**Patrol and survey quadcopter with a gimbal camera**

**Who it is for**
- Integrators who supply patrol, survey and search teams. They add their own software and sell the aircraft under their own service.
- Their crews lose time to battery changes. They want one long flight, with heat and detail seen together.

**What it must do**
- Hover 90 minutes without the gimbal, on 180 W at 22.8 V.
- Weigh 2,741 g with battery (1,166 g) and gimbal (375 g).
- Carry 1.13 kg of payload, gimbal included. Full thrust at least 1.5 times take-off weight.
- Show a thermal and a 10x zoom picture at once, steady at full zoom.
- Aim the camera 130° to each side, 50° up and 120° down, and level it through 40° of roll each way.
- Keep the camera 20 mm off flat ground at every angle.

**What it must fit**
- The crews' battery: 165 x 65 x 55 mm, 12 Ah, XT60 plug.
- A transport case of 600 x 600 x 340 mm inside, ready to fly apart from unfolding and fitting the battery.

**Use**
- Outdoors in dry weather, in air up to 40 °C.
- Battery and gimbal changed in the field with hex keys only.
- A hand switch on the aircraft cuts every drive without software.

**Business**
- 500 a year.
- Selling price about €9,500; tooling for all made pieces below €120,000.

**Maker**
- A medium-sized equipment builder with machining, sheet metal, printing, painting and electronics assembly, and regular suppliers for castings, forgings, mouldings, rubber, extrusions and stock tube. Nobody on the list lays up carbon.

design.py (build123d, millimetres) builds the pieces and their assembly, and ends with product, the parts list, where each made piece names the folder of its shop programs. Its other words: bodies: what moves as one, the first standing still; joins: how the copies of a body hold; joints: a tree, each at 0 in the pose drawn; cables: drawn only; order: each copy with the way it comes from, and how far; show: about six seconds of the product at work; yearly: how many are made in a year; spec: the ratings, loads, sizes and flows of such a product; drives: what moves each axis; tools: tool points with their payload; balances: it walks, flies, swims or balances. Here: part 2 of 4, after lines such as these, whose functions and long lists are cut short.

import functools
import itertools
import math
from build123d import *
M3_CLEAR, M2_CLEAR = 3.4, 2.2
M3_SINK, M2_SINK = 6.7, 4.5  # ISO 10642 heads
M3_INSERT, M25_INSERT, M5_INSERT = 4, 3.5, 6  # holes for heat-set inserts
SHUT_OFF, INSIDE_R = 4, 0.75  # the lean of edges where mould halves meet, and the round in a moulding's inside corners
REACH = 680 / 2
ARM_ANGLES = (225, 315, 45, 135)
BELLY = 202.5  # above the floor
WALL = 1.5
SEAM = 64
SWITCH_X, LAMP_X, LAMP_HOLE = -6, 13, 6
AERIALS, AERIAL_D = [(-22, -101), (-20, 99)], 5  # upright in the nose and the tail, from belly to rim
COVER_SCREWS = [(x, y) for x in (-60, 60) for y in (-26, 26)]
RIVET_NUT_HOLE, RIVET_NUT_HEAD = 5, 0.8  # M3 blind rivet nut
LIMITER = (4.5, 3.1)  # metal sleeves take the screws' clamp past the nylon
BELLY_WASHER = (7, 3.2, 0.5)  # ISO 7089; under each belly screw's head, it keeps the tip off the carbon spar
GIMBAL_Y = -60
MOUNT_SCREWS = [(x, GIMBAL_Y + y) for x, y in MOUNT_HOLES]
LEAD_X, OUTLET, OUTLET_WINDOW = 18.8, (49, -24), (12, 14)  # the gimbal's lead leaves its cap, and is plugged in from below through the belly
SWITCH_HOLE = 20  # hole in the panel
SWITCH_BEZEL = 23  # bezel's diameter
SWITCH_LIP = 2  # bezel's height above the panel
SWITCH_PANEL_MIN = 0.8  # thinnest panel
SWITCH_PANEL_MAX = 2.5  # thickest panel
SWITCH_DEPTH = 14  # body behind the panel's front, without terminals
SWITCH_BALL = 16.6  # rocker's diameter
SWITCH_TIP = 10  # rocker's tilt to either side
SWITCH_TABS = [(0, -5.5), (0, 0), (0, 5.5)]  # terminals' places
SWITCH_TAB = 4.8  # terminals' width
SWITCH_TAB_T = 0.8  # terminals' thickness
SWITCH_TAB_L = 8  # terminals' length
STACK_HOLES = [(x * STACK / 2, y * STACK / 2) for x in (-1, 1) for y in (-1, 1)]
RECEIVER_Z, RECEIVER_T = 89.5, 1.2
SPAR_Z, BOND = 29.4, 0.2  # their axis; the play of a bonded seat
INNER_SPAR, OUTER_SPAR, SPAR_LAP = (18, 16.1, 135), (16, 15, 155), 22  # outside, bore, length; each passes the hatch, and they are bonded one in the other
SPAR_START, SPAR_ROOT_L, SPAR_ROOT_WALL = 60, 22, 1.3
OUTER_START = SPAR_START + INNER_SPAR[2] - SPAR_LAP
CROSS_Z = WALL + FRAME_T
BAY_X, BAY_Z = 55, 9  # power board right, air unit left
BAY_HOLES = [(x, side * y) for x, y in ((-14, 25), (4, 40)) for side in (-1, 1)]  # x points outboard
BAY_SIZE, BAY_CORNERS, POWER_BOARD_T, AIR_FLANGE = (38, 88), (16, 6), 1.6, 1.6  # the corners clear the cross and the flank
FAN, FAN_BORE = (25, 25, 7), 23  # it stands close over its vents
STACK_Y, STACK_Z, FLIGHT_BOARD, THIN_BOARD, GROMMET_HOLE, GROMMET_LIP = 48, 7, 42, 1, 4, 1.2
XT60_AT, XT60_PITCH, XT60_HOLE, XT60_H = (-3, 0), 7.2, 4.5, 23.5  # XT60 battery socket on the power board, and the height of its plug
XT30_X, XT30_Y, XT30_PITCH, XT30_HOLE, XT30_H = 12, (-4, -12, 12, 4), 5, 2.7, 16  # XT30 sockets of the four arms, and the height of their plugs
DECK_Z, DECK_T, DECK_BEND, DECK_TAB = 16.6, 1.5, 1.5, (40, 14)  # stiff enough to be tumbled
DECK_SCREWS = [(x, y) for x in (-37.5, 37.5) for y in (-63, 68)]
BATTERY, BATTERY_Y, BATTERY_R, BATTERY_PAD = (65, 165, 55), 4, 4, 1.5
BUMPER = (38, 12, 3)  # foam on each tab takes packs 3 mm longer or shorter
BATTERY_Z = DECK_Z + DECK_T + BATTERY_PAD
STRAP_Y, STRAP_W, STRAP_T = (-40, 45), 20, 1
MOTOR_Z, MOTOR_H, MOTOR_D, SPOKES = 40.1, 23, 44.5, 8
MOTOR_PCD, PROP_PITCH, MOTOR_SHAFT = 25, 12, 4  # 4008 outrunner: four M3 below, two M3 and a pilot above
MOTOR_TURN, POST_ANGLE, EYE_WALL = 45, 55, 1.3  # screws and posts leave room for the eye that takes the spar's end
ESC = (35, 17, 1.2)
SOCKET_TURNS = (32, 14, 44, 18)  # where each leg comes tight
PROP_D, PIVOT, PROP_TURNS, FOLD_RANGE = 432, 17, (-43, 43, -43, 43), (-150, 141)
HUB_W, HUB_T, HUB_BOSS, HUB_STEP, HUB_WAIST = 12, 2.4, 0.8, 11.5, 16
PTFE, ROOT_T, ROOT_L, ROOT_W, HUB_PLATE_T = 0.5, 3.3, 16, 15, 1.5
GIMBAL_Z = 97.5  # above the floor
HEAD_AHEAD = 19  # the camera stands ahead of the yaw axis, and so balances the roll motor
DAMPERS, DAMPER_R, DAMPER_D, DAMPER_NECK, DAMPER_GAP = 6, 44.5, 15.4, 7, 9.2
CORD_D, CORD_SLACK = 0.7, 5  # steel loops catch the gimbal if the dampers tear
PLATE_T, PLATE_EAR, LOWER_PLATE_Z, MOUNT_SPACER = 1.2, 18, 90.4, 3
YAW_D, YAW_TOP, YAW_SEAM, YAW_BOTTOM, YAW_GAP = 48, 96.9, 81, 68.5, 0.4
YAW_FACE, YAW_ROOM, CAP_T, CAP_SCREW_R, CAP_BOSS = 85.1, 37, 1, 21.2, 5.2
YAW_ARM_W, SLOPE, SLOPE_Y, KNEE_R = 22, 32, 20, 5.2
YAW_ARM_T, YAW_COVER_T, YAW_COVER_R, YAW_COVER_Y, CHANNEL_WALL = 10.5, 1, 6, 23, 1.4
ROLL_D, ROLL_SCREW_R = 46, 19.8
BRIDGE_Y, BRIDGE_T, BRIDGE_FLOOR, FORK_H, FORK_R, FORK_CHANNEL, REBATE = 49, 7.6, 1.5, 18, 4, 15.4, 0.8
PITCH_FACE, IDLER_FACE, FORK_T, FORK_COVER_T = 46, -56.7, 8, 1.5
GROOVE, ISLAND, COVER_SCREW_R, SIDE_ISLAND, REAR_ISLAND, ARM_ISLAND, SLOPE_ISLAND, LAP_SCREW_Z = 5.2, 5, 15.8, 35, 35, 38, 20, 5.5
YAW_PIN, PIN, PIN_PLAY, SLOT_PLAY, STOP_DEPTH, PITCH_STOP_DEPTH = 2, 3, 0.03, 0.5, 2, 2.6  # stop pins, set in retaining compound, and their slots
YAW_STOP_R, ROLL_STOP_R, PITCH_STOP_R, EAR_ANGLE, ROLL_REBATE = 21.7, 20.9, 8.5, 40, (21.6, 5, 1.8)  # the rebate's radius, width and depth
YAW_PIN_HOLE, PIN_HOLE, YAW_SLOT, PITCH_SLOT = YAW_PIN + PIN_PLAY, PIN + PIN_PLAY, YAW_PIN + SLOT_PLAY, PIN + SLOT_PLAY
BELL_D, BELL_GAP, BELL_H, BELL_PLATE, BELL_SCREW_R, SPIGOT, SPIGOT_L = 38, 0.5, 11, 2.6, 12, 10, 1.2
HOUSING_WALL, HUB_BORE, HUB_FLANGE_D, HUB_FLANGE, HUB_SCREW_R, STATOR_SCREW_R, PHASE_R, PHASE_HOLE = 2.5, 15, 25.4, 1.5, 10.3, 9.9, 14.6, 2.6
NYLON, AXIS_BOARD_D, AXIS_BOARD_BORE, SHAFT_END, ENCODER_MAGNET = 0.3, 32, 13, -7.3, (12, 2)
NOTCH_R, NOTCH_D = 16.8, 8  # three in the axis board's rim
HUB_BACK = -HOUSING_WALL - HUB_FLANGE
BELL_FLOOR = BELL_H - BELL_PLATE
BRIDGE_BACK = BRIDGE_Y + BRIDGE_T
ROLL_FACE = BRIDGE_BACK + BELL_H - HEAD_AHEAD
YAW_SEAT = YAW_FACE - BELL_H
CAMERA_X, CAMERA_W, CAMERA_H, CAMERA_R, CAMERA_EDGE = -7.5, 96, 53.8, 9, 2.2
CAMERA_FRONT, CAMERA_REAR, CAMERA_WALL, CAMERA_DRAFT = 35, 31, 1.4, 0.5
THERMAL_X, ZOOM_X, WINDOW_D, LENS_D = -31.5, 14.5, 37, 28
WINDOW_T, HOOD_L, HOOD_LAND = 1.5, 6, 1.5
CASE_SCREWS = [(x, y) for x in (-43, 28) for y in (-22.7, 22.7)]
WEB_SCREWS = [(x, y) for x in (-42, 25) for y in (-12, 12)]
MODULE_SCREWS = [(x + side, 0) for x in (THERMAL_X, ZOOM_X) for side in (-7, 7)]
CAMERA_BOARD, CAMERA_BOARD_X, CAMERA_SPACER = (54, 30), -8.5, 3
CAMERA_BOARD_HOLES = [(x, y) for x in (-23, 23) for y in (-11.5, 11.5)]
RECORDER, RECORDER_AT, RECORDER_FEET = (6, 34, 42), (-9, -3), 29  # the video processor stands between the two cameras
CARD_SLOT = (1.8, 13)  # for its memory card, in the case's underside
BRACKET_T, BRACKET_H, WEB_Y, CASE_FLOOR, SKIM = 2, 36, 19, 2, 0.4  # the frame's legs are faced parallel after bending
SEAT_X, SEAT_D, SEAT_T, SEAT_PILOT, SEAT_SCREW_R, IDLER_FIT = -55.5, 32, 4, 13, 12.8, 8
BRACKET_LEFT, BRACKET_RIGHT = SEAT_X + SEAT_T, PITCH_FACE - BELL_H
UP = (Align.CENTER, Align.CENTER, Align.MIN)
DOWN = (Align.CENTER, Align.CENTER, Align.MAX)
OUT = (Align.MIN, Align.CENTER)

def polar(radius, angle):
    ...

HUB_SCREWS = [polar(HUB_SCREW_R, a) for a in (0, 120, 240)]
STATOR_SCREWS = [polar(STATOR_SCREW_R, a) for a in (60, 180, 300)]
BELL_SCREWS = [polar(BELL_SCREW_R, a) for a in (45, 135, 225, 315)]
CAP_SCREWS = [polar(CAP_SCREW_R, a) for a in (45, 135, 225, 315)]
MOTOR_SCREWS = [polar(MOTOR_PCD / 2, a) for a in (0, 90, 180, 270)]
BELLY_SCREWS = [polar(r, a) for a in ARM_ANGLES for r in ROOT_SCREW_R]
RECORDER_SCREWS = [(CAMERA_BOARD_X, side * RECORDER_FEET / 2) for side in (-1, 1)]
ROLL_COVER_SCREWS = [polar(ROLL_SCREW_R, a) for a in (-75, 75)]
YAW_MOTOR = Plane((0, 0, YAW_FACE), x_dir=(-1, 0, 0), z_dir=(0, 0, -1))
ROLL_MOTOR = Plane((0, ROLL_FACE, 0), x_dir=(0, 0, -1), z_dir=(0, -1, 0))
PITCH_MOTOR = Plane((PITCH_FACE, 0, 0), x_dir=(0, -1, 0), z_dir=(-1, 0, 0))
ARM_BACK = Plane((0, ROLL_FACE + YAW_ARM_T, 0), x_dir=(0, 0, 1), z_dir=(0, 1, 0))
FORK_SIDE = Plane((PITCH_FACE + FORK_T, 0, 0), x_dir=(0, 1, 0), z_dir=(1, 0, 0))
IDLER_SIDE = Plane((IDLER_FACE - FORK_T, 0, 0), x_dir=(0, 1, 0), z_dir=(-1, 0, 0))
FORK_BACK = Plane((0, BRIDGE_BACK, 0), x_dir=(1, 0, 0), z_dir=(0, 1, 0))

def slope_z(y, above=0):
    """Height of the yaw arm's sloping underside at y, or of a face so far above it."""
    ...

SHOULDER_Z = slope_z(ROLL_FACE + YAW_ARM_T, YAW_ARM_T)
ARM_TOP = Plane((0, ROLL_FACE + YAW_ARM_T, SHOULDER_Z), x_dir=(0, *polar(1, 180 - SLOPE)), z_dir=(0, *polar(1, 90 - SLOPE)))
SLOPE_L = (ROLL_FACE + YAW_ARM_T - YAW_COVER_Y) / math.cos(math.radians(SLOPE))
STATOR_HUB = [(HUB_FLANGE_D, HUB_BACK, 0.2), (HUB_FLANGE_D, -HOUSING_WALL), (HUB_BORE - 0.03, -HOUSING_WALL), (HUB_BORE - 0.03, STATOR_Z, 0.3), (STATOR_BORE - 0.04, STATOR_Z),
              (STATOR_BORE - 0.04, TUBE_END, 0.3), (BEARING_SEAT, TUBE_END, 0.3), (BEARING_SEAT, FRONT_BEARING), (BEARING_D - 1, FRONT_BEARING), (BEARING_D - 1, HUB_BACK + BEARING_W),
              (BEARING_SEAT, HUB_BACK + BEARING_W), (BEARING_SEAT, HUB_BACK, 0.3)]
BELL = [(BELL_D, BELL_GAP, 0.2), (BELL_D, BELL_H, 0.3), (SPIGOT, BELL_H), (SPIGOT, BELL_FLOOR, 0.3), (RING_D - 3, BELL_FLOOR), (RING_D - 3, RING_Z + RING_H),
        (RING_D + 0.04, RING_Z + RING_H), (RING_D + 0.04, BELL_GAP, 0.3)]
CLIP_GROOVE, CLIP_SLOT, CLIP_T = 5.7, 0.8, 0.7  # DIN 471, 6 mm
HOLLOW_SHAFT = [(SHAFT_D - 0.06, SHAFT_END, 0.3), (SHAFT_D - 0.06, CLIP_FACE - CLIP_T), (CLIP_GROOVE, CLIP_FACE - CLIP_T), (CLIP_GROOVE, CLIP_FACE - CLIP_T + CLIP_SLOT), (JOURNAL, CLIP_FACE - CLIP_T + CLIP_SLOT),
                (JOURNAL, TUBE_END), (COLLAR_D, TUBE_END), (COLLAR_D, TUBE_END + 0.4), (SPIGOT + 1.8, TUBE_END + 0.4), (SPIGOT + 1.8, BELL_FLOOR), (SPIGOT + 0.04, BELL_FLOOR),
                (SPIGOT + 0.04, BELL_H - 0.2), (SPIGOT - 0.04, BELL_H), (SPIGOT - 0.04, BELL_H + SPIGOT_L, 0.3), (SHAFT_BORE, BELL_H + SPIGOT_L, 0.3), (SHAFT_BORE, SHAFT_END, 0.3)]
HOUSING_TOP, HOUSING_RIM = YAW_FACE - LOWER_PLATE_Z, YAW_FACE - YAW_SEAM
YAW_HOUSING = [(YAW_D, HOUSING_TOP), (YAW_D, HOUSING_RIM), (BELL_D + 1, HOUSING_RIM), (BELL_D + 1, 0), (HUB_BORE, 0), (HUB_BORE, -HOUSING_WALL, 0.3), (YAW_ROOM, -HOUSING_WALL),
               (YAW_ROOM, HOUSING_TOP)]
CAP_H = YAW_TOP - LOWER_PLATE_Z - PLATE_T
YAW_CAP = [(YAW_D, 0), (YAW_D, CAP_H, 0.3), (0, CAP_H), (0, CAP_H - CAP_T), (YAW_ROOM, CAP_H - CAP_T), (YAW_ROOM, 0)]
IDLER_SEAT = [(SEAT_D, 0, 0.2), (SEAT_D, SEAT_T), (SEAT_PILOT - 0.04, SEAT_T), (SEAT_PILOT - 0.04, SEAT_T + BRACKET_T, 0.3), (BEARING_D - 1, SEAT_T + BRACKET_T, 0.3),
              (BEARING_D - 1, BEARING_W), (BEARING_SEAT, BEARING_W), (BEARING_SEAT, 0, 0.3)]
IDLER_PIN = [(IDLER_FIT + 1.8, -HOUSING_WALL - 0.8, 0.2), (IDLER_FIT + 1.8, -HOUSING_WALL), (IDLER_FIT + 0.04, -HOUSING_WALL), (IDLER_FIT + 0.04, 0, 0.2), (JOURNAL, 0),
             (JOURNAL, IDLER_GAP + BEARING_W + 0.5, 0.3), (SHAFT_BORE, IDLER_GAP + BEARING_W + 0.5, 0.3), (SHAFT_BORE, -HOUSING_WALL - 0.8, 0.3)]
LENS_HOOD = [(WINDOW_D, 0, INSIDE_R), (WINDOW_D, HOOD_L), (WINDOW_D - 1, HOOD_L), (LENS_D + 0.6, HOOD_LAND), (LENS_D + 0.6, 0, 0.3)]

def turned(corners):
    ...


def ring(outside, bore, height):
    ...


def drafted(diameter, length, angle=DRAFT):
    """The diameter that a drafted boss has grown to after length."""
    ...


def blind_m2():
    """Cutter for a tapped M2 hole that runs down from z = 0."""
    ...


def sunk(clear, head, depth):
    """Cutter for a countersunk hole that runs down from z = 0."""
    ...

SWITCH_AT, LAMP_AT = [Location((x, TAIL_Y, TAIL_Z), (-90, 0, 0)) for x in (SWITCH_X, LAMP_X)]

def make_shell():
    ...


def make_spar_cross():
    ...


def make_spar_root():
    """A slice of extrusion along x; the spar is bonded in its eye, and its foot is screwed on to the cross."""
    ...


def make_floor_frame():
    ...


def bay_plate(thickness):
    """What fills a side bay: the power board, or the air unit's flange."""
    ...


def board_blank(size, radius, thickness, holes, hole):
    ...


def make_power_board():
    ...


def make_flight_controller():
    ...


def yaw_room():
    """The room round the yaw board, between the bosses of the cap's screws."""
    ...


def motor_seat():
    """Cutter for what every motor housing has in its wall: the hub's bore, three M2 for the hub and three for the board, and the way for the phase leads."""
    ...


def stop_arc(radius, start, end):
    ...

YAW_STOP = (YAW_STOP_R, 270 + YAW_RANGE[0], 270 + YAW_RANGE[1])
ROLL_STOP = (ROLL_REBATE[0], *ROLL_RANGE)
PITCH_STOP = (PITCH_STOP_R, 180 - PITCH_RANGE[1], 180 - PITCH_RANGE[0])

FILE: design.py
def make_yaw_housing():
    blank, room, seat, tapped = turned(YAW_HOUSING), yaw_room(), motor_seat(), blind_m2()
    with BuildPart() as housing:
        add(blank)
        extrude(Plane.XY.offset(-HOUSING_WALL) * room, HOUSING_TOP, mode=Mode.SUBTRACT)
        add(seat, mode=Mode.SUBTRACT)
        with Locations(*[Location((x, y, HOUSING_TOP), (180, 0, 0)) for x, y in CAP_SCREWS]):
            add(tapped, mode=Mode.SUBTRACT)
        with BuildSketch(Plane.XY.offset(HOUSING_RIM)):
            SlotArc(stop_arc(*YAW_STOP), YAW_SLOT)
        extrude(amount=STOP_DEPTH, dir=(0, 0, -1), mode=Mode.SUBTRACT)
    return housing.part


def make_yaw_cap():
    blank, room, hole = turned(YAW_CAP), yaw_room(), sunk(M2_CLEAR, M2_SINK, CAP_H)
    with BuildPart() as cap:
        add(blank)
        extrude(room, CAP_H - CAP_T, mode=Mode.SUBTRACT)
        with Locations(*[(x, y, CAP_H) for x, y in CAP_SCREWS]):
            add(hole, mode=Mode.SUBTRACT)
        with Locations((LEAD_X, 0)):
            Cylinder(GROMMET_HOLE / 2, CAP_H, align=UP, mode=Mode.SUBTRACT)
    return cap.part


def make_stator_hub():
    blank, hole = turned(STATOR_HUB), sunk(M2_CLEAR, M2_SINK, HUB_FLANGE)
    with BuildPart() as hub:
        add(blank)
        with Locations(*[Location((x, y, HUB_BACK), (180, 0, 0)) for x, y in STATOR_SCREWS]):  # its own screws lie flush under the board
            add(hole, mode=Mode.SUBTRACT)
        with Locations(*[(x, y, HUB_BACK) for x, y in HUB_SCREWS]):
            Cylinder(M2_CLEAR / 2, HUB_FLANGE, align=UP, mode=Mode.SUBTRACT)
    return hub.part


def make_bell():
    blank = turned(BELL)
    with BuildPart() as bell:
        add(blank)
        with Locations(*[(x, y, BELL_FLOOR) for x, y in BELL_SCREWS]):  # tapped M2
            Cylinder(1, BELL_PLATE, align=UP, mode=Mode.SUBTRACT)
    return bell.part


def make_hollow_shaft():
    return turned(HOLLOW_SHAFT)


def make_axis_board():
    with BuildPart() as board:
        with BuildSketch():
            Circle(AXIS_BOARD_D / 2)
            Circle(AXIS_BOARD_BORE / 2, mode=Mode.SUBTRACT)
            with PolarLocations(NOTCH_R, len(HUB_SCREWS)):  # for the phase leads and the cover's boss
                Circle(NOTCH_D / 2, mode=Mode.SUBTRACT)
            with Locations(*HUB_SCREWS):
                Circle(M2_CLEAR / 2, mode=Mode.SUBTRACT)
        extrude(amount=THIN_BOARD)
    return board.part


def keyhole(diameter, width, length, blend):
    """A disc with a tail along x, blended into it."""
    with BuildSketch() as outline:
        Circle(diameter / 2)
        Rectangle(length, width, align=OUT)
        fillet([v for v in outline.vertices() if 0 < v.X < diameter / 2], blend)
    return outline.sketch


def arm_room(diameter, width, length, bosses, boss, island):
    """The pocket behind a motor and the channel that leaves it, round the bosses of the cover's screws."""
    outline = keyhole(diameter, width, length, 9)
    with BuildSketch() as room:
        add(outline)
        with Locations(*bosses):
            Circle(boss / 2, mode=Mode.SUBTRACT)
        fillet([v for v in room.vertices() if min(math.dist((v.X, v.Y), b) for b in bosses) < boss and abs(math.hypot(v.X, v.Y) - diameter / 2) < 0.01], 1.6)
        with Locations((island, 0)):
            Circle(ISLAND / 2, mode=Mode.SUBTRACT)
    return room.sketch


def yaw_hub_rooms():
    """The bell's room in the yaw arm's hub, and the deeper one: round the cross that the bell is screwed to, with its pilot bore and the lead's groove."""
    with BuildSketch() as cross:
        SlotCenterToCenter(2 * BELL_SCREW_R, 6.5, rotation=45)
        SlotCenterToCenter(2 * BELL_SCREW_R, 6.5, rotation=-45)
        Circle(SPIGOT / 2 + 2.5)
        fillet([v for v in cross.vertices() if math.hypot(v.X, v.Y) < SPIGOT / 2 + 2.6 and min(abs(v.X), abs(v.Y)) > 0.1], 2.6)
    with BuildSketch() as upper:
        Circle(YAW_D / 2 - CHANNEL_WALL)
        with Locations((0, -YAW_STOP_R)):
            Circle(2.3, mode=Mode.SUBTRACT)
        fillet([v for v in upper.vertices() if v.Y < -YAW_STOP_R], 2.6)
    with BuildSketch() as lower:
        add(upper.sketch)
        add(cross.sketch, mode=Mode.SUBTRACT)
        Circle(SPIGOT / 2)
        SlotCenterPoint((0, 7), (0, 14), GROOVE)
    return upper.sketch, lower.sketch


def roll_housing_plan():
    """Outline and room of the roll motor's housing, with the channel that rises from it."""
    return keyhole(ROLL_D, YAW_ARM_W, ROLL_D / 2 + 10, 8), arm_room(ROLL_D - 2 * CHANNEL_WALL, SLOPE_CHANNEL[1], SHOULDER_Z + 5, [(-x, y) for x, y in ROLL_COVER_SCREWS], ISLAND, ARM_ISLAND)


def slope_channel():
    length, width, _ = SLOPE_CHANNEL
    with BuildSketch() as channel:
        with Locations((-6, 0)):
            RectangleRounded(length + 6, width, 3, align=OUT)
        with Locations((SLOPE_ISLAND, 0)):
            Circle(ISLAND / 2, mode=Mode.SUBTRACT)
    return channel.sketch


YAW_ARM_TOP, YAW_HUB_FLOOR = YAW_SEAM - YAW_GAP, YAW_BOTTOM + 1.2
SLOPE_CHANNEL = (SLOPE_L - 3, YAW_ARM_W - 2 * CHANNEL_WALL, YAW_ARM_T - CHANNEL_WALL)  # length, width, depth
YAW_PIN_Z = YAW_ARM_TOP - 4


def make_yaw_arm():
    back = ROLL_FACE + YAW_ARM_T
    crest = SLOPE_Y + (slope_z(SLOPE_Y, YAW_ARM_T) - YAW_ARM_TOP) / math.tan(math.radians(SLOPE))
    plan, (housing, room), (upper, lower), channel = keyhole(YAW_D, YAW_ARM_W, back, KNEE_R), roll_housing_plan(), yaw_hub_rooms(), slope_channel()
    seat, tapped, hole = motor_seat(), blind_m2(), sunk(M2_CLEAR, M2_SINK, YAW_SEAT - YAW_BOTTOM)
    with BuildPart() as arm:
        with BuildSketch(Plane.YZ) as side:
            Polygon((-YAW_D, YAW_BOTTOM), (SLOPE_Y, YAW_BOTTOM), (ROLL_FACE, slope_z(ROLL_FACE)), (ROLL_FACE, 0), (back, 0), (back, SHOULDER_Z), (crest, YAW_ARM_TOP),
                    (-YAW_D, YAW_ARM_TOP), align=None)
            fillet(side.vertices().sort_by_distance((back, SHOULDER_Z))[0], YAW_COVER_R)
            for knee in ((ROLL_FACE, slope_z(ROLL_FACE)), (SLOPE_Y, YAW_BOTTOM)):
                fillet(side.vertices().sort_by_distance(knee)[0], KNEE_R)
        extrude(amount=YAW_D, both=True)
        with BuildSketch():
            add(plan, rotation=90)
        extrude(amount=YAW_TOP, mode=Mode.INTERSECT)
        extrude(ARM_BACK * housing, -YAW_ARM_T)
        # the roll motor's housing and the channel above it
        extrude(ARM_BACK * room, HOUSING_WALL - YAW_ARM_T, mode=Mode.SUBTRACT)
        add(ROLL_MOTOR * seat, mode=Mode.SUBTRACT)
        with BuildSketch(ROLL_MOTOR):
            SlotArc(stop_arc(*ROLL_STOP), ROLL_REBATE[1])
        extrude(amount=ROLL_REBATE[2], dir=(0, 1, 0), mode=Mode.SUBTRACT)
        # the channel along the slope
        extrude(ARM_TOP * channel, -SLOPE_CHANNEL[2], mode=Mode.SUBTRACT)
        with Locations(*YAW_COVER_SCREWS):
            add(tapped, mode=Mode.SUBTRACT)
        # the hub under the yaw bell
        extrude(Plane.XY.offset(YAW_SEAT) * upper, YAW_D, mode=Mode.SUBTRACT)
        extrude(Plane.XY.offset(YAW_HUB_FLOOR) * lower, YAW_D, mode=Mode.SUBTRACT)
        with Locations(*[Location((x, y, YAW_BOTTOM), (180, 0, 0)) for x, y in BELL_SCREWS]):
            add(hole, mode=Mode.SUBTRACT)
        with Locations((0, -YAW_STOP_R, YAW_PIN_Z)):
            Cylinder(YAW_PIN_HOLE / 2, YAW_D, align=UP, mode=Mode.SUBTRACT)
    return arm.part


YAW_COVER_SCREWS = [ARM_BACK.location * Pos(-x, y) for x, y in ROLL_COVER_SCREWS] + [ARM_BACK.location * Pos(ARM_ISLAND, 0), ARM_TOP.location * Pos(SLOPE_ISLAND, 0)]
SIDE_SCREWS = [(-COVER_SCREW_R, 0), (SIDE_ISLAND, 0)]
LAP_X = IDLER_FACE - REBATE
LAP_SCREWS = [(BRIDGE_Y + BRIDGE_T / 2, z) for z in (-LAP_SCREW_Z, LAP_SCREW_Z)]
BRIDGE_POCKETS = [(BELL_D / 2 + 2, PITCH_FACE + 20), (LAP_X + 8, -BELL_D / 2 - 2)]


def side_plan():
    """Outline and room of one side of the fork: the round housing, and the channel that runs back to the bridge."""
    return keyhole(BELL_D, FORK_H, BRIDGE_BACK, 8), arm_room(BELL_D - 2 * CHANNEL_WALL, FORK_CHANNEL, BRIDGE_BACK + 5, SIDE_SCREWS[:1], 4.4, SIDE_ISLAND)


def side_arm():
    (outline, room), tapped = side_plan(), blind_m2()
    with BuildPart() as arm:
        extrude(outline, -FORK_T)
        fillet(arm.edges().filter_by(Axis.Y).group_by(Axis.X)[-1].sort_by(Axis.Z)[-1], FORK_R)
        extrude(room, HOUSING_WALL - FORK_T, mode=Mode.SUBTRACT)
        with Locations(*SIDE_SCREWS):
            add(tapped, mode=Mode.SUBTRACT)
    return arm.part


def bridge_rooms():
    """The channel along the back of the bridge, the bell's pilot bore and two lightening pockets."""
    with BuildSketch() as rooms:
        for start, end in BRIDGE_POCKETS:
            with Locations((start, 0)):
                RectangleRounded(end - start, FORK_CHANNEL, 2.6, align=OUT)
        with GridLocations(2 * REAR_ISLAND, 0, 2, 1):
            Circle(ISLAND / 2, mode=Mode.SUBTRACT)
        with Locations((LAP_X - 5, 0)):
            Rectangle(14, GROOVE, align=OUT)
        Rectangle(BELL_D + 6, GROOVE)
        Circle(SPIGOT / 2)
        with GridLocations(0, 24, 1, 2):
            Circle(5)
    return rooms.sketch


def make_fork():
    side, rooms, seat, tapped = side_arm(), bridge_rooms(), motor_seat(), blind_m2()
    with BuildPart() as fork:
        with BuildSketch(FORK_BACK) as bridge:
            Circle(BELL_D / 2)
            with Locations((LAP_X, 0)):
                Rectangle(PITCH_FACE - LAP_X, FORK_H, align=OUT)
            fillet([v for v in bridge.vertices() if abs(math.hypot(v.X, v.Y) - BELL_D / 2) < 0.01], 3.2)
            Polygon(polar(BELL_D / 2, 90 - EAR_ANGLE), (0, BELL_D / 2 / math.cos(math.radians(EAR_ANGLE))), polar(BELL_D / 2, 90 + EAR_ANGLE), align=None)  # the stop pin's ear
            fillet(bridge.vertices().sort_by(Axis.Y)[-1], 3)
        extrude(amount=-BRIDGE_T)
        add(FORK_SIDE * side)
        fillet(fork.edges().filter_by(Axis.Z).sort_by_distance((PITCH_FACE, BRIDGE_Y, 0))[0], KNEE_R)
        extrude(FORK_BACK * rooms, BRIDGE_FLOOR - BRIDGE_T, mode=Mode.SUBTRACT)
        with BuildSketch(FORK_BACK):
            with Locations(*BELL_SCREWS):
                Circle(M2_CLEAR / 2)
            with Locations((0, ROLL_STOP_R)):
                Circle(PIN_HOLE / 2)
        extrude(amount=-BRIDGE_T, mode=Mode.SUBTRACT)
        add(PITCH_MOTOR * seat, mode=Mode.SUBTRACT)
        with Locations(*[FORK_BACK.location * Pos(x, 0) for x in (-REAR_ISLAND, REAR_ISLAND)], *[Location((LAP_X, y, z), (0, -90, 0)) for y, z in LAP_SCREWS]):
            add(tapped, mode=Mode.SUBTRACT)
    return fork.part


def make_idler_arm():
    side = side_arm()
    with BuildPart() as arm:
        add(side)
        with Locations((BRIDGE_Y, 0, -FORK_T)):  # takes the end of the bridge
            Box(2 * BRIDGE_T, 2 * FORK_H, REBATE, align=(Align.MIN, Align.CENTER, Align.MIN), mode=Mode.SUBTRACT)
        with BuildSketch(Plane.XY.offset(-FORK_T)):
            Circle(IDLER_FIT / 2)
            with Locations((-PITCH_STOP_R, 0)):
                Circle(PIN_HOLE / 2)
            with Locations(*LAP_SCREWS):
                Circle(M2_CLEAR / 2)
            with Locations((BRIDGE_BACK, 0)):  # the camera's lead turns into the bridge here
                SlotOverall(2 * (BRIDGE_T - BRIDGE_FLOOR), GROOVE)
        extrude(amount=HOUSING_WALL, mode=Mode.SUBTRACT)
    return arm.part


def bent_cover(diameter, width, thickness, run, radius, angle, tail):
    """A keyhole of sheet on z = 0 that turns down by angle round the arm's corner at x = run, and goes on for tail."""
    setback = radius * math.tan(math.radians(angle / 2))
    flat = keyhole(diameter, width, run - setback, 8)
    with BuildPart() as cover:
        extrude(flat, thickness)
        revolve(cover.faces().sort_by(Axis.X)[-1], Axis((run - setback, 0, -radius), (0, 1, 0)), angle)
        way = Vector(math.cos(math.radians(angle)), 0, -math.sin(math.radians(angle)))
        extrude(cover.faces().filter_by(GeomType.PLANE).sort_by(Axis((0, 0, 0), way))[-1], tail - setback, dir=way)
    return cover.part


YAW_COVER = (ROLL_D, YAW_ARM_W, YAW_COVER_T, SHOULDER_Z, YAW_COVER_R, 90 - SLOPE, SLOPE_L)
PITCH_COVER = (BELL_D, FORK_H, FORK_COVER_T, BRIDGE_BACK, FORK_R, 90, PITCH_FACE + FORK_T - BELL_D / 2 - 0.6)
IDLER_COVER = (*PITCH_COVER[:-1], FORK_T - IDLER_FACE - BELL_D / 2 - 0.6)


def fork_cover_screws(side):
    """Where the three screws of a fork cover stand on its outside, in the cover's own coordinates."""
    down = abs(side.origin.X) - REAR_ISLAND
    return [Pos(x, y, FORK_COVER_T) for x, y in SIDE_SCREWS] + [Location((BRIDGE_BACK + FORK_COVER_T, 0, -down), (0, 90, 0))]


def fork_cover(sizes, side):
    blank, hole = bent_cover(*sizes), sunk(M2_CLEAR, M2_SINK, FORK_COVER_T)
    with BuildPart() as cover:
        add(blank)
        with Locations(*fork_cover_screws(side)):
            add(hole, mode=Mode.SUBTRACT)
    return cover.part


def make_pitch_cover():
    return fork_cover(PITCH_COVER, FORK_SIDE)


def make_idler_cover():
    return fork_cover(IDLER_COVER, IDLER_SIDE)


def make_yaw_arm_cover():
    blank = bent_cover(*YAW_COVER)
    with BuildPart() as cover:
        add(blank)
        with Locations(*[ARM_BACK.location.inverse() * place for place in YAW_COVER_SCREWS]):
            Cylinder(M2_CLEAR / 2, 4 * YAW_COVER_T, mode=Mode.SUBTRACT)
    return cover.part


def make_idler_pin():
    return turned(IDLER_PIN)


SEAT_SCREWS = [(0, -SEAT_SCREW_R), (0, SEAT_SCREW_R)]


def make_idler_seat():
    blank, hole = turned(IDLER_SEAT), sunk(M2_CLEAR, M2_SINK, SEAT_T)
    with BuildPart() as seat:
        add(blank)
        with BuildSketch():
            SlotArc(stop_arc(*PITCH_STOP), PITCH_SLOT)
        extrude(amount=PITCH_STOP_DEPTH, dir=(0, 0, 1), mode=Mode.SUBTRACT)
        with Locations(*[Location(at, (180, 0, 0)) for at in SEAT_SCREWS]):
            add(hole, mode=Mode.SUBTRACT)
    return seat.part


WEB_TAPPED = WEB_SCREWS + [(CAMERA_BOARD_X + x, z) for x, z in CAMERA_BOARD_HOLES]
WEB_WINDOW, DRIVER_HOLE = (14, 20, 3), 5

def make_camera_frame():
    width, middle = BRACKET_RIGHT - BRACKET_LEFT + 2 * SKIM, (BRACKET_RIGHT + BRACKET_LEFT) / 2
    with BuildPart() as frame:
        with BuildSketch():
            with Locations((middle, WEB_Y + BRACKET_T)):
                RectangleRounded(width, width, 2 * BRACKET_T, align=(Align.CENTER, Align.MAX))
            with Locations((middle, WEB_Y)):
                RectangleRounded(width - 2 * BRACKET_T, width, BRACKET_T, align=(Align.CENTER, Align.MAX), mode=Mode.SUBTRACT)
        extrude(amount=BRACKET_H / 2, both=True)
        with BuildSketch(Plane.YZ):
            SlotCenterPoint((WEB_Y, 0), (0, 0), BRACKET_H)
        extrude(amount=width, both=True, mode=Mode.INTERSECT)
        with Locations((middle, 0)):
            Box(width - 2 * SKIM, width, width, mode=Mode.INTERSECT)
        with BuildSketch(Plane.YZ.offset(BRACKET_RIGHT - BRACKET_T)):
            Circle(SPIGOT / 2)
            with Locations(*BELL_SCREWS):
                Circle(M2_CLEAR / 2)
        with BuildSketch(Plane.YZ.offset(BRACKET_LEFT)):
            Circle(SEAT_PILOT / 2)
            with Locations(*SEAT_SCREWS):  # tapped M2
                Circle(1)
            with Locations(*BELL_SCREWS):  # the driver passes here to the bell's screws
                Circle(DRIVER_HOLE / 2)
        with BuildSketch(Plane.XZ.offset(-WEB_Y - BRACKET_T)):
            with Locations(*WEB_TAPPED):
                Circle(1)
            with Locations(*MODULE_SCREWS, *RECORDER_SCREWS):
                Circle(M2_CLEAR / 2)
            with Locations((CAMERA_BOARD_X, 0)):
                RectangleRounded(*WEB_WINDOW)
        extrude(amount=BRACKET_T, mode=Mode.SUBTRACT)
    return frame.part


def camera_case(depth, inset):
    """Half of the camera's outside from the split at z = 0, inset from it."""
    with BuildPart() as case:
        with BuildSketch():
            with Locations((CAMERA_X, 0)):
                RectangleRounded(CAMERA_W - 2 * inset, CAMERA_H - 2 * inset, CAMERA_R - inset)
        extrude(amount=depth - inset, taper=CAMERA_DRAFT)
        fillet(case.edges().group_by(Axis.Z)[-1], CAMERA_EDGE - inset)
    return case.part


def axis_notches():
    """Cutter for the openings round the pitch bell and the idler seat: half rounds whose ends lean out toward the split."""
    with BuildPart() as notches:
        for x, diameter, way in ((BRACKET_RIGHT, BELL_D + 0.8, 1), (BRACKET_LEFT, SEAT_D + 0.8, -1)):
            (y, z), foot = polar(diameter / 2, SHUT_OFF), diameter / 2 / math.cos(math.radians(SHUT_OFF))
            with BuildSketch(Plane.YZ.offset(x)):
                with BuildLine():
                    ThreePointArc((y, z), (0, diameter / 2), (-y, z))
                    Polyline((-y, z), (-foot, 0), (foot, 0), (y, z))
                make_face()
            extrude(amount=CAMERA_W / 2, dir=(way, 0, 0))
    return notches.part


def card_notch():
    """Cutter for the memory card's slot, which opens to the split."""
    with BuildPart() as notch:
        with BuildSketch(Plane.XZ.offset(CAMERA_H / 2 - CAMERA_WALL - 1)):
            with Locations((CAMERA_BOARD_X, 0)):
                Trapezoid(drafted(*CARD_SLOT, SHUT_OFF), CARD_SLOT[1], 90 - SHUT_OFF, align=(Align.CENTER, Align.MIN))
        extrude(amount=CAMERA_H / 2)
    return notch.part


WINDOW_SEATS = [(THERMAL_X, WINDOW_T, WINDOW_D - 4), (ZOOM_X, HOOD_L, LENS_D + 0.8)]  # place, depth, aperture


def make_camera_front():
    outside, room, notches = camera_case(CAMERA_FRONT, 0), camera_case(CAMERA_FRONT, CAMERA_WALL), [axis_notches(), card_notch()]
    inner = CAMERA_FRONT - CAMERA_WALL
    with BuildPart() as front:
        add(outside)
        add(room, mode=Mode.SUBTRACT)
        for x, depth, _ in WINDOW_SEATS:
            with Locations((x, 0, inner)):
                Cone(WINDOW_D / 2 + 1.3, WINDOW_D / 2 + 1.4, depth, align=DOWN)
            fillet(front.edges(Select.LAST).filter_by(GeomType.CIRCLE).sort_by(Axis.Z)[-1], INSIDE_R)
        add(notches, mode=Mode.SUBTRACT)
        with Locations(*CASE_SCREWS):  # posts for M2.5 inserts
            Cone(3.4, drafted(6.8, inner, 0.5) / 2, inner, align=UP)
            Cone(M25_INSERT / 2, drafted(M25_INSERT, -inner, 0.5) / 2, inner, align=UP, mode=Mode.SUBTRACT)
        for x, depth, aperture in WINDOW_SEATS:
            with Locations((x, 0, CAMERA_FRONT)):
                Cone(WINDOW_D / 2 + 0.05, drafted(WINDOW_D + 0.1, depth, 0.5) / 2, depth, align=DOWN, mode=Mode.SUBTRACT)
                Cylinder(aperture / 2, depth + CAMERA_WALL, align=DOWN, mode=Mode.SUBTRACT)
        for z, radius in ((CAMERA_FRONT - HOOD_L, INSIDE_R), (inner - HOOD_L, INSIDE_R + CAMERA_WALL)):  # the foot of the hood's cup, inside and out
            fillet(front.edges().filter_by(GeomType.CIRCLE).filter_by_position(Axis.Z, z - 0.1, z + 0.1).sort_by(SortBy.RADIUS)[-1], radius)
    return front.part


CASE_WELLS = [(CASE_SCREWS, 0, 2.8, 4.9), (WEB_SCREWS, WEB_Y + BRACKET_T, M2_CLEAR, 4.3)]  # places, seat, hole, well
CASE_VENTS = (5, 5, 1.6, 20)  # count, pitch, width, length


def make_camera_rear():
    outside, room, notches = camera_case(CAMERA_REAR, 0), camera_case(CAMERA_REAR, CAMERA_WALL), axis_notches()
    inner, wall_y = CAMERA_REAR - CAMERA_WALL, CAMERA_H / 2 - CAMERA_WALL
    count, pitch, width, length = CASE_VENTS
    with BuildPart() as rear:
        add(outside)
        add(room, mode=Mode.SUBTRACT)
        add(notches, mode=Mode.SUBTRACT)
        for places, seat, hole, well in CASE_WELLS:
            with Locations(*[(x, y, seat) for x, y in places]):
                Cone(well / 2 + 1, drafted(well + 2, inner - seat, 0.5) / 2, inner - seat, align=UP)
                Cylinder(hole / 2, CASE_FLOOR, align=UP, mode=Mode.SUBTRACT)
            with Locations(*[(x, y, seat + CASE_FLOOR) for x, y in places]):
                Cone(well / 2, drafted(well, CAMERA_REAR, 0.5) / 2, CAMERA_REAR, align=UP, mode=Mode.SUBTRACT)
        with BuildSketch(Plane.XY.offset(inner)):  # ribs that end in tongues inside the front half
            with Locations((CAMERA_X, 0)), GridLocations(30, 2 * wall_y - 1.6, 2, 2):
                Rectangle(1.5, 2.8)
        extrude(amount=-inner, taper=0.5)
        with Locations((CAMERA_X, 0)), GridLocations(30, 2 * wall_y - 1.8, 2, 2):
            Box(0.96, 1.6, 2, align=DOWN)
        with BuildSketch(Plane.XY.offset(CAMERA_REAR)):
            with Locations((CAMERA_X, 0)), GridLocations(pitch, 0, count, 1):
                SlotOverall(length, width, rotation=90)
        extrude(amount=-CAMERA_WALL, mode=Mode.SUBTRACT)
    return rear.part


def make_lens_hood():
    return turned(LENS_HOOD)


def make_camera_board():
    return board_blank(CAMERA_BOARD, 2, THIN_BOARD, CAMERA_BOARD_HOLES, M2_CLEAR)


# ---------------------------------------------------------------- bought parts


def socket_screw(d, length, outline, key):
    """A screw with a hexagon socket; outline is its head, from the shank outward and up."""
    top, blank = outline[-1][1], turned([(0, -length), (d, -length, 0.12 * d), *outline, (0, outline[-1][1])])
    with BuildPart() as screw:
        add(blank)
        with BuildSketch(Plane.XY.offset(top)):
            RegularPolygon(key / 2, 6, major_radius=False)
        extrude(amount=-0.4 * d, mode=Mode.SUBTRACT)
    return screw.part


def make_cap_screw(d, length, height=None):
    head, key = {2: (3.8, 1.5), 2.5: (4.5, 2), 3: (5.5, 2 if height else 2.5)}[d]
    return socket_screw(d, length, [(d, 0), (head, 0), (head, height or d, 0.1 * d)], key)


def make_button_screw(length):
    return socket_screw(3, length, [(3, 0), (5.7, 0), (5.7, 0.25), (5.2, 0.7), (4.1, 1.3), (2.6, 1.65)], 2)


def make_sunk_screw(d, length):
    head, key = {2: (M2_SINK, 1.3), 3: (M3_SINK, 2)}[d]
    return socket_screw(d, length, [(d, (d - head) / 2), (head, 0)], key)


def make_tapping_screw(d, length):
    head, height = {2.2: (4.2, 1.8), 2.9: (5.5, 2.4)}[d]
    blank = turned([(0, -length), (0.2 * d, -length), (d, 0.8 * d - length), (d, 0), (head, 0), (head, 0.55 * height), (0.66 * head, height), (0, height)])
    with BuildPart() as screw:
        add(blank)
        with Locations((0, 0, height)), PolarLocations(0, 2, angular_range=180):
            Box(d, 0.22 * d, 0.6 * height, align=DOWN, mode=Mode.SUBTRACT)
    return screw.part


def make_leg_stud():
    shank = turned([(0, -12), (5, -12, 0.6), (5, 0), (0, 0)])
    with BuildPart() as bolt:
        add(shank)
        with BuildSketch():
            RegularPolygon(4, 6, major_radius=False)
        extrude(amount=3.5)
    return bolt.part


def make_insert(d, length):
    return turned([(d + 1, 0), (d + 1, -length), (d, -length), (d, 0)])


def make_dowel(d, length):
    return turned([(0, 0), (d, 0, 0.1 * d), (d, length, 0.1 * d), (0, length)])


def make_rivet_nut():
    return turned([(8, RIVET_NUT_HEAD), (8, 0), (4.9, 0), (4.9, -8.2, 0.4), (3, -8.2), (3, -4.5), (3.7, -4.5), (3.7, RIVET_NUT_HEAD)])


def make_grommet(hole, bore, panel, lip):
    flange = hole + 2.5
    blank = turned([(flange, lip), (flange, 0), (hole, 0), (hole, -panel), (flange, -panel), (flange, -panel - lip), (bore, -panel - lip, 0.2 * lip), (bore, lip, 0.2 * lip)])
    with BuildPart() as grommet:
        add(blank)
        fillet(grommet.edges().filter_by(GeomType.CIRCLE).group_by(SortBy.RADIUS)[-1], 0.4 * lip)
    return grommet.part


def make_inner_ring(bore, shoulder, width):
    return turned([(shoulder, 0), (shoulder, width), (bore, width, 0.15), (bore, 0, 0.15)])


def make_outer_ring(outside, shoulder, width):
    """Outer ring with its balls and shields."""
    return turned([(outside, 0, 0.15), (outside, width, 0.15), (outside - 1.2, width), (outside - 1.2, width - 0.2), (shoulder + 0.08, width - 0.2), (shoulder + 0.08, 0.2),
                   (outside - 1.2, 0.2), (outside - 1.2, 0)])


def make_circlip():
    inner = CLIP_GROOVE / 2
    with BuildPart() as clip:
        with BuildSketch():
            with Locations((0, 0.26)):
                Circle(inner + 1.04)
            with Locations((0, -0.6 * inner)):
                Rectangle(6.3, 6, align=(Align.CENTER, Align.MAX))
            Circle(inner + 2.7, mode=Mode.INTERSECT)
            Circle(inner, mode=Mode.SUBTRACT)
            Rectangle(1.5, 9, align=(Align.CENTER, Align.MAX), mode=Mode.SUBTRACT)
            with Locations((-1.95, -3.9), (1.95, -3.9)):
                Circle(0.6, mode=Mode.SUBTRACT)
        extrude(amount=CLIP_T)
    return clip.part


def stator_stack(outside, bore, slots, z, height):
    """Laminations: a yoke, teeth and their shoes."""
    with BuildPart() as stack:
        with BuildSketch(Plane.XY.offset(z)):
            Circle(outside / 2)
            Circle(outside / 2 - 1, mode=Mode.SUBTRACT)
            with PolarLocations(outside / 2, slots, 180 / slots):
                Rectangle(3, 1.2, mode=Mode.SUBTRACT)
            with PolarLocations(0, slots):
                Rectangle(outside / 2 - 0.5, 2, align=OUT)
            Circle(bore / 2 + 2)
            Circle(bore / 2, mode=Mode.SUBTRACT)
        extrude(amount=height)
    return stack.part


def stator_coils(outside, bore, slots, z, height, overhang):
    """One coil round each tooth, linked by the star ring at their inner ends."""
    start, end = max(bore / 2 + 2.1, 2.3 / math.tan(math.pi / slots)), outside / 2 - 1.3
    with BuildPart() as coil:
        with BuildSketch(Plane.YZ.offset(start)):
            with Locations((0, z + height / 2)):
                RectangleRounded(4.3, height + 2 * overhang, 1.1)
                Rectangle(2, height, mode=Mode.SUBTRACT)
        extrude(amount=end - start)
    star = ring(2 * start + 1.6, 2 * start - 0.2, 0.7)
    with BuildPart() as coils:
        with PolarLocations(0, slots):
            add(coil.part)
        with Locations((0, 0, z + height + 0.2)):
            add(star)
    return coils.part


def magnet_ring(outside, bore, poles, z, height):
    """A steel ring lined with magnets."""
    blank = turned([(outside, z), (outside, z + height, 0.15), (bore, z + height), (bore, z)])
    with BuildPart() as rotor:
        add(blank)
        with Locations((0, 0, z)), PolarLocations(bore / 2, poles):
            Box(2.4, 0.9, height, align=UP, mode=Mode.SUBTRACT)
    return rotor.part


MOTOR_BEARINGS, MOTOR_STACK = (2, 12.6), (40, 12, 18, 7.5, 8)  # heights of its two 684 bearings; stator, bore, slots, height, length


def make_motor_base():
    tube = turned([(16, 0), (16, 3.5), (14, 3.5), (14, MOTOR_STACK[3]), (12, MOTOR_STACK[3]), (12, MOTOR_BEARINGS[1] + 4), (9, MOTOR_BEARINGS[1] + 4), (9, MOTOR_BEARINGS[1]),
                   (8, MOTOR_BEARINGS[1]), (8, MOTOR_BEARINGS[0] + 4), (9, MOTOR_BEARINGS[0] + 4), (9, 0)])
    with BuildPart() as base:
        add(tube)
        with BuildSketch():
            with PolarLocations(MOTOR_PCD / 2 - 1.5, 4):
                SlotOverall(11, 8)
            with Locations(*MOTOR_SCREWS):
                Circle(1.5, mode=Mode.SUBTRACT)
        extrude(amount=4)
    return base.part


def make_motor_bell():
    """The bright, spoked top of the rotor, with the propeller's seat."""
    rim_z = MOTOR_STACK[3] + MOTOR_STACK[4] + 1
    rim = turned([(MOTOR_D, rim_z), (MOTOR_D, 19, 0.3), (40.5, 19), (40.5, rim_z)])
    seat = turned([(17, 19), (18, 19.5), (18, MOTOR_H, 0.3), (MOTOR_SHAFT, MOTOR_H), (MOTOR_SHAFT, MOTOR_BEARINGS[1] + 4), (5.4, MOTOR_BEARINGS[1] + 4), (5.4, 19)])
    with BuildPart() as spoke:
        with BuildSketch(Plane.XZ):
            Polygon((8, 19.6), (20, 19.4), (20.6, 18), (MOTOR_D / 2 - 0.4, 18), (MOTOR_D / 2 - 0.4, 19.2), (19.3, 21.5), (8, 21.9), align=None)
        extrude(amount=1.1, both=True)
    with BuildPart() as bell:
        add(rim)
        add(seat)
        with PolarLocations(0, SPOKES, -10):
            add(spoke.part)
        with Locations((0, 0, MOTOR_H)), GridLocations(PROP_PITCH, 0, 2, 1):
            Cylinder(1.5, 4, align=DOWN, mode=Mode.SUBTRACT)
    return bell.part


def make_motor_shaft():
    """With the retainer under the lower bearing, and the propeller's pilot on top."""
    low = MOTOR_BEARINGS[0]
    return turned([(0, 0.3), (5.4, 0.3, 0.3), (5.4, low), (MOTOR_SHAFT, low), (MOTOR_SHAFT, MOTOR_H), (MOTOR_SHAFT - 0.04, MOTOR_H), (MOTOR_SHAFT - 0.04, MOTOR_H + 2, 0.3), (0, MOTOR_H + 2)])


def make_esc_board():
    length, width, thickness = ESC
    with BuildPart() as board:
        Box(length, width, thickness, align=UP)
        with Locations((3, 0, thickness)), GridLocations(7, 7, 3, 2):  # six MOSFETs
            Box(5, 6, 1, align=UP)
        with Locations((-12, 0, thickness + 3.9)):  # bulk capacitor
            Cylinder(4, 11, rotation=(90, 0, 0))
    return board.part


def make_esc_heat_spreader():
    with BuildPart() as spreader:
        with Locations((3, 0, ESC[2] + 1)):
            Box(20, 15, 1, align=UP)
            with GridLocations(0, 2.8, 1, 6):
                Box(20, 1, 3.5, align=UP)
    return spreader.part


def make_battery():
    with BuildPart() as pack:
        Box(*BATTERY, align=UP)
        fillet(pack.edges(), BATTERY_R)
    return pack.part


def make_strap():
    height = BATTERY_Z + BATTERY[2] - DECK_Z
    with BuildPart() as strap:
        for grow, mode in ((STRAP_T, Mode.ADD), (0, Mode.SUBTRACT)):
            with BuildSketch(Plane.XZ) as loop:
                with Locations((0, height / 2)):
                    Rectangle(BATTERY[0] + 2 * grow, height + 2 * grow)
                fillet(loop.vertices().group_by(Axis.Y)[-1], BATTERY_R + grow)
                if grow:
                    fillet(loop.vertices().group_by(Axis.Y)[0], grow)
            extrude(amount=STRAP_W / 2, both=True, mode=mode)
    return strap.part


def make_catch_cord():
    """A loop through two lightening holes of both damper plates; z = 0 is the upper plate's top. It lies close round that plate, and hangs clear of the lower one."""
    close, clear = (DAMPER_R - 13 - 9 + 0.03) / 2, (DAMPER_R - 13 - CORD_D) / 2
    right = [(close, 0), (close, -PLATE_T), (clear, -PLATE_T - DAMPER_GAP), (clear, -2 * PLATE_T - DAMPER_GAP - CORD_SLACK)]
    loop = right + [(-x, z) for x, z in right[::-1]]
    with BuildPart() as cord:
        with BuildSketch(Plane.XZ.offset(-CORD_D / 2)):
            Polygon(*loop, align=None)
            offset(amount=CORD_D, kind=Kind.INTERSECTION)
            Polygon(*loop, align=None, mode=Mode.SUBTRACT)
        extrude(amount=CORD_D)
    return cord.part


XT60_BODY, XT30_BODY = (15.6, 8.1, 15.5, 7.5), (10.2, 5.2, 10, 5)  # width, depth, height of the board's half, and how far the halves overlap


def keyed_body(sizes, shrink, z, height):
    with BuildPart() as body:
        with BuildSketch(Plane.XY.offset(z)) as outline:
            Rectangle(sizes[0] - shrink, sizes[1] - shrink)
            chamfer(outline.vertices().group_by(Axis.X)[0], 0.3 * (sizes[1] - shrink))  # the key
        extrude(amount=height)
    return body.part


def make_socket(sizes, pitch=0, hole=0):
    height, overlap = sizes[2:]
    outside, mouth = keyed_body(sizes, 0, 0, height), keyed_body(sizes, 1.4, height - overlap, overlap)
    with BuildPart() as socket:
        add(outside)
        add(mouth, mode=Mode.SUBTRACT)
        if hole:
            with GridLocations(pitch, 0, 2, 1):
                Cylinder(hole / 2 - 0.1, 3, align=DOWN)
    return socket.part


def make_plug(sizes, top):
    height, overlap = sizes[2:]
    grip, nose = keyed_body(sizes, 0, height, top - height), keyed_body(sizes, 1.36, height - overlap, overlap)
    with BuildPart() as plug:
        add(grip)
        add(nose)
    return plug.part


OUTLET_BODY = (9.8, 7.4, 9.9, 7)  # Micro-Fit 3.0, 2 x 3, as for the others
OUTLET_H = 17  # of its plug
AIR_UNIT, AIR_FINS, AERIAL_PORT_Y = (28, 42, 9), 5, 16
AIR_TOP = AIR_FLANGE + AIR_FINS + AIR_UNIT[2]


def make_air_unit():
    """The radio stands on fins; air comes in between them at both ends, and leaves down through the flange."""
    flange = bay_plate(AIR_FLANGE)
    with BuildPart() as unit:
        add(flange)
        Cylinder(FAN_BORE / 2, AIR_FLANGE, align=UP, mode=Mode.SUBTRACT)
        with Locations((0, 0, AIR_FLANGE)), GridLocations(3, 0, 10, 1):
            Box(1, AIR_UNIT[1], AIR_FINS, align=UP)
        with Locations((0, 0, AIR_TOP)):
            Box(*AIR_UNIT, align=DOWN)
            with GridLocations(0, 2 * AERIAL_PORT_Y, 1, 2):  # aerial sockets
                Cylinder(2, 4, align=UP)
    return unit.part


def make_air_unit_fan():
    with BuildPart() as fan:
        with BuildSketch():
            RectangleRounded(*FAN[:2], 2)
            Circle(FAN_BORE / 2, mode=Mode.SUBTRACT)
            Circle(6)
            with PolarLocations(0, 7):
                Rectangle(FAN_BORE / 2 + 0.4, 1, align=OUT)
        extrude(amount=-FAN[2])
    return fan.part


def make_switch_body():
    r, down = SWITCH_HOLE / 2 - 0.15, (Align.CENTER, Align.CENTER, Align.MAX)
    with BuildPart() as body:
        Cylinder(SWITCH_BEZEL / 2, SWITCH_LIP, align=(Align.CENTER, Align.CENTER, Align.MIN))
        fillet(body.edges().group_by(Axis.Z)[-1], SWITCH_LIP / 2)
        Cylinder(r, SWITCH_DEPTH, align=down)
        with BuildSketch(Plane.XZ):
            for s in (-1, 1):
                with BuildLine():
                    Polyline((s * (r - 1), -SWITCH_PANEL_MIN), (s * (r + 0.15), -SWITCH_PANEL_MIN), (s * (r + 0.9), -SWITCH_PANEL_MAX - 0.4), (s * (r - 0.2), -SWITCH_DEPTH + 1), (s * (r - 1), -SWITCH_DEPTH + 1), close=True)
                make_face()
        extrude(amount=2.5, both=True)  # sprung wings: their slope grips the hole's back edge at any panel thickness
        Sphere(SWITCH_BALL / 2 + 0.2, mode=Mode.SUBTRACT)  # the seat that the rocker tips in
        with Locations(*[(x, y, 0.5 - SWITCH_DEPTH) for x, y in SWITCH_TABS]):
            Box(SWITCH_TAB, SWITCH_TAB_T, SWITCH_TAB_L + 0.5, align=down)
        with Locations(*[Location((x, y, 3 - SWITCH_DEPTH - SWITCH_TAB_L), (90, 0, 0)) for x, y in SWITCH_TABS]):
            Cylinder(SWITCH_TAB / 6, 2, mode=Mode.SUBTRACT)
    return body.part


def make_switch_rocker():
    r, up = SWITCH_BALL / 2, SWITCH_LIP - 0.2
    with BuildPart() as rocker:
        with Locations(Location((0, 0, 0), (SWITCH_TIP, 0, 0))):
            Sphere(r)  # a ball cut to a rocker, so that it tips in its seat without a gap
            with Locations((0, 0, -r / 2)):
                Box(2 * r, 2 * r, r, align=(Align.CENTER, Align.CENTER, Align.MAX), mode=Mode.SUBTRACT)
            for side, align in ((1, Align.MIN), (-1, Align.MAX)):
                with Locations(Location((0, 0, up), (side * SWITCH_TIP, 0, 0))):
                    Box(3 * r, 3 * r, 2 * r, align=(Align.CENTER, align, Align.MIN), mode=Mode.SUBTRACT)
            with Locations(Location((0, 0, up), (SWITCH_TIP, 0, 0))):
                with Locations((0, r / 2, 0)):
                    Box(r / 12, r / 3, 0.4, mode=Mode.SUBTRACT)  # I
            with Locations(Location((0, 0, up), (-SWITCH_TIP, 0, 0))):
                with Locations((0, -r / 2, 0)):
                    Torus(r / 6, r / 24, mode=Mode.SUBTRACT)  # O
    return rocker.part


def make_status_lamp():
    barrel = LAMP_HOLE - 0.1
    return turned([(0, 3), (4, 3, 0.8), (4.6, 1), (8, 1, 0.4), (8, 0), (barrel, 0), (barrel, -WALL), (barrel + 0.8, -WALL), (barrel - 1, -9), (0, -9)])


def make_receiver():
    board = board_blank((37, 37), 3, RECEIVER_T, STACK_HOLES, 2.4)
    with BuildPart() as receiver:
        add(board)
        Box(24, 24, RECEIVER_T + 4, align=UP)  # ceramic patch
        Box(18, 22, 2.5, align=DOWN)  # screening can
    return receiver.part


def make_aerial():
    return turned([(0, 0), (AERIAL_D, 0, 0.3), (AERIAL_D, SEAM, 0.3), (0, SEAM)])


def camera_module(size, body, barrel):
    """A camera block on two tapped feet at z = 0, looking along z."""
    with BuildPart() as module:
        with BuildSketch(Plane.XY.offset(1)):
            RectangleRounded(*size, 2)
        extrude(amount=body)
        add(barrel)
        with GridLocations(MODULE_SCREWS[1][0] - MODULE_SCREWS[0][0], 0, 2, 1):
            Cylinder(2.5, 1, align=UP)
            Cylinder(1, 4.5, align=UP, mode=Mode.SUBTRACT)
    return module.part


ZOOM_L = WEB_Y + CAMERA_FRONT - HOOD_L + HOOD_LAND


def make_thermal_core():
    return camera_module((26, 26), 26, turned([(0, 27), (22, 27), (22, 34), (30, 38), (30, 50, 0.5), (26, 50), (24, 48), (0, 48)]))


def make_zoom_block():
    return camera_module((28, 30), 33, turned([(0, 34), (LENS_D, 34), (LENS_D, ZOOM_L), (LENS_D - 2, ZOOM_L), (LENS_D - 2, ZOOM_L - 5), (0, ZOOM_L - 5)]))


def make_video_processor():
    """On two tapped feet at z = 0, like the cameras; the card goes in at its lower edge."""
    thick, length, height = RECORDER
    with BuildPart() as unit:
        with Locations((0, RECORDER_AT[1], WEB_Y - RECORDER_AT[0])):
            Box(thick, height, length)
        with GridLocations(0, RECORDER_FEET, 1, 2):
            Cylinder(2.2, WEB_Y - RECORDER_AT[0] - length / 2, align=UP)
            Cylinder(1, 4.5, align=UP, mode=Mode.SUBTRACT)
        with Locations((0, RECORDER_AT[1] - height / 2, WEB_Y + CARD_SLOT[1] / 2)):
            Box(1.2, 24, CARD_SLOT[1] - 1.5, mode=Mode.SUBTRACT)
    return unit.part


def make_zoom_lens():
    radius = LENS_D / 2 - 1
    with BuildPart() as lens:
        with BuildSketch(Plane.XZ):
            with BuildLine():
                TangentArc((0, 4.6), (6.2, 3.2), tangent=(1, 0))
                Polyline((6.2, 3.2), (6.2, 4), (7.6, 4), (7.6, 3), (radius, 4.2), (radius, 0), (0, 0), (0, 4.6))
            make_face()
        revolve(axis=Axis.Z)
    return lens.part


# ---------------------------------------------------------------- places

AIRFRAME = Pos(0, 0, BELLY)
GIMBAL = Pos(0, GIMBAL_Y, GIMBAL_Z)
HEAD = GIMBAL * Pos(0, -HEAD_AHEAD, 0)
OVER = Rot(180, 0, 0)
SPARS = [AIRFRAME * Rot(0, 0, a) * Pos(0, 0, SPAR_Z) for a in ARM_ANGLES]
PODS = [AIRFRAME * Rot(0, 0, a) * Pos(REACH, 0, 0) for a in ARM_ANGLES]
CUPS = [pod * Pos(0, 0, MOTOR_Z) for pod in PODS]
STATORS = [cup * Rot(0, 0, MOTOR_TURN) for cup in CUPS]
ROTORS = [Location(stator.position, (0, 0, turn)) for stator, turn in zip(STATORS, PROP_TURNS)]
LEGS = [Location(pod.position, (0, 0, turn)) for pod, turn in zip(PODS, SOCKET_TURNS)]
HUBS = [rotor * Pos(0, 0, MOTOR_H) for rotor in ROTORS]
PIVOTS = [hub * Rot(0, 0, turn) * Pos(PIVOT, 0, HUB_T + PTFE + ROOT_T / 2) for hub in HUBS for turn in (0, 180)]
CW_PIVOTS, CCW_PIVOTS = PIVOTS[0:2] + PIVOTS[4:6], PIVOTS[2:4] + PIVOTS[6:8]
AXES = [GIMBAL * YAW_MOTOR.location, GIMBAL * ROLL_MOTOR.location, HEAD * PITCH_MOTOR.location]
AXIS_BOARDS = [axis * Pos(0, 0, HUB_BACK - NYLON) * OVER for axis in AXES]
FORWARD, BACKWARD = HEAD * Rot(90, 0, 0), HEAD * Rot(-90, 0, 0)  # z along the line of sight, and against it
SEAT = HEAD * Plane.YZ.offset(SEAT_X).location
IDLER = HEAD * Plane.YZ.offset(IDLER_FACE).location
POWER = AIRFRAME * Pos(BAY_X, 0, BAY_Z)
RADIO = AIRFRAME * Rot(0, 0, 180) * Pos(BAY_X, 0, BAY_Z)
FLIGHT = AIRFRAME * Pos(0, STACK_Y, STACK_Z + GROMMET_LIP)
GIMBAL_OUTLET = AIRFRAME * Pos(*OUTLET, BAY_Z) * Rot(180, 0, 90)
BUMPERS = [AIRFRAME * Pos(0, BATTERY_Y, BATTERY_Z + BUMPER[1] / 2) * Rot(90, way, 0) * Pos(0, 0, BATTERY[1] / 2) for way in (0, 180)]
RECEIVER = AIRFRAME * Pos(0, 0, RECEIVER_Z - RECEIVER_T)
XT60 = POWER * Pos(*XT60_AT, POWER_BOARD_T)
XT30 = [POWER * Pos(XT30_X, y, POWER_BOARD_T) for y in XT30_Y]
HEAD_BOARD = BACKWARD * Pos(CAMERA_BOARD_X, 0, WEB_Y + BRACKET_T + CAMERA_SPACER)
ZOOM = FORWARD * Pos(ZOOM_X, 0, -WEB_Y)


def on(places, points, z=0, turn=Location()):
    """A place at each of the points, at height z, in each of the places."""
    return [place * Pos(x, y, z) * turn for place in places for x, y in points]


def at(piece, *places):
    return [place * piece for place in places]


CENTRE = [(0, 0)]

if __name__ == "__main__":
    assembly = Compound(children=[
        AIRFRAME * make_shell(),  # Shell-1
        *at(make_rivet_nut(), *on([AIRFRAME], COVER_SCREWS, SEAM)),  # Rivet nut
        AIRFRAME * SWITCH_AT * make_switch_body(),  # Power switch-1
        AIRFRAME * SWITCH_AT * make_switch_rocker(),  # Power rocker-1
        AIRFRAME * LAMP_AT * make_status_lamp(),  # Status lamp-1
        AIRFRAME * Pos(0, 0, WALL) * make_floor_frame(),  # Floor frame-1
        *at(make_insert(3, 4), *on([AIRFRAME], MOUNT_SCREWS, WALL, OVER), *on([AIRFRAME], DECK_SCREWS, DECK_Z)),  # Frame insert
        *at(make_button_screw(6), *on([AIRFRAME], DECK_SCREWS, DECK_Z + DECK_T)),  # Frame screw
        AIRFRAME * Pos(0, 0, CROSS_Z) * Rot(0, 0, min(ARM_ANGLES)) * make_spar_cross(),  # Spar cross-1
        *at(make_spar_root(), *on(SPARS, [(SPAR_START, 0)])),  # Spar root
        *at(ring(*INNER_SPAR), *on(SPARS, [(SPAR_START, 0)], 0, Rot(0, 90, 0))),  # Inner spar
        *at(ring(*OUTER_SPAR), *on(SPARS, [(OUTER_START, 0)], 0, Rot(0, 90, 0))),  # Outer spar
        *at(ring(*LIMITER, CROSS_Z), *on([AIRFRAME], BELLY_SCREWS)),  # Belly sleeve
        *at(ring(*BELLY_WASHER), *on([AIRFRAME], BELLY_SCREWS, 0, OVER)),  # Belly washer
        *at(make_button_screw(20), *on([AIRFRAME], BELLY_SCREWS, -BELLY_WASHER[2], OVER)),  # Belly screw
        FLIGHT * make_flight_controller(),  # Flight controller-1
        *at(make_grommet(GROMMET_HOLE, 2.5, THIN_BOARD, GROMMET_LIP), *on([FLIGHT], STACK_HOLES, THIN_BOARD)),  # Soft mount
        *at(ring(3, 2.3, THIN_BOARD + 2 * GROMMET_LIP), *on([FLIGHT], STACK_HOLES, -GROMMET_LIP)),  # Mount sleeve
        POWER * make_power_board(),  # Power board-1
        XT60 * make_socket(XT60_BODY, XT60_PITCH, XT60_HOLE),  # Battery socket-1
        XT60 * make_plug(XT60_BODY, XT60_H),  # Battery plug-1
        *at(make_socket(XT30_BODY, XT30_PITCH, XT30_HOLE), *XT30),  # Arm socket
        *at(make_plug(XT30_BODY, XT30_H), *XT30),  # Arm plug
        GIMBAL_OUTLET * make_socket(OUTLET_BODY),  # Gimbal socket-1
        GIMBAL_OUTLET * make_plug(OUTLET_BODY, OUTLET_H),  # Gimbal plug-1
        RADIO * make_air_unit(),  # Air unit-1
        RADIO * make_air_unit_fan(),  # Air unit fan-1
        *at(make_tapping_screw(2.2, 8), *on([FLIGHT], STACK_HOLES, THIN_BOARD + GROMMET_LIP), *on([POWER], BAY_HOLES, POWER_BOARD_T), *on([RADIO], BAY_HOLES, AIR_FLANGE)),  # Board screw
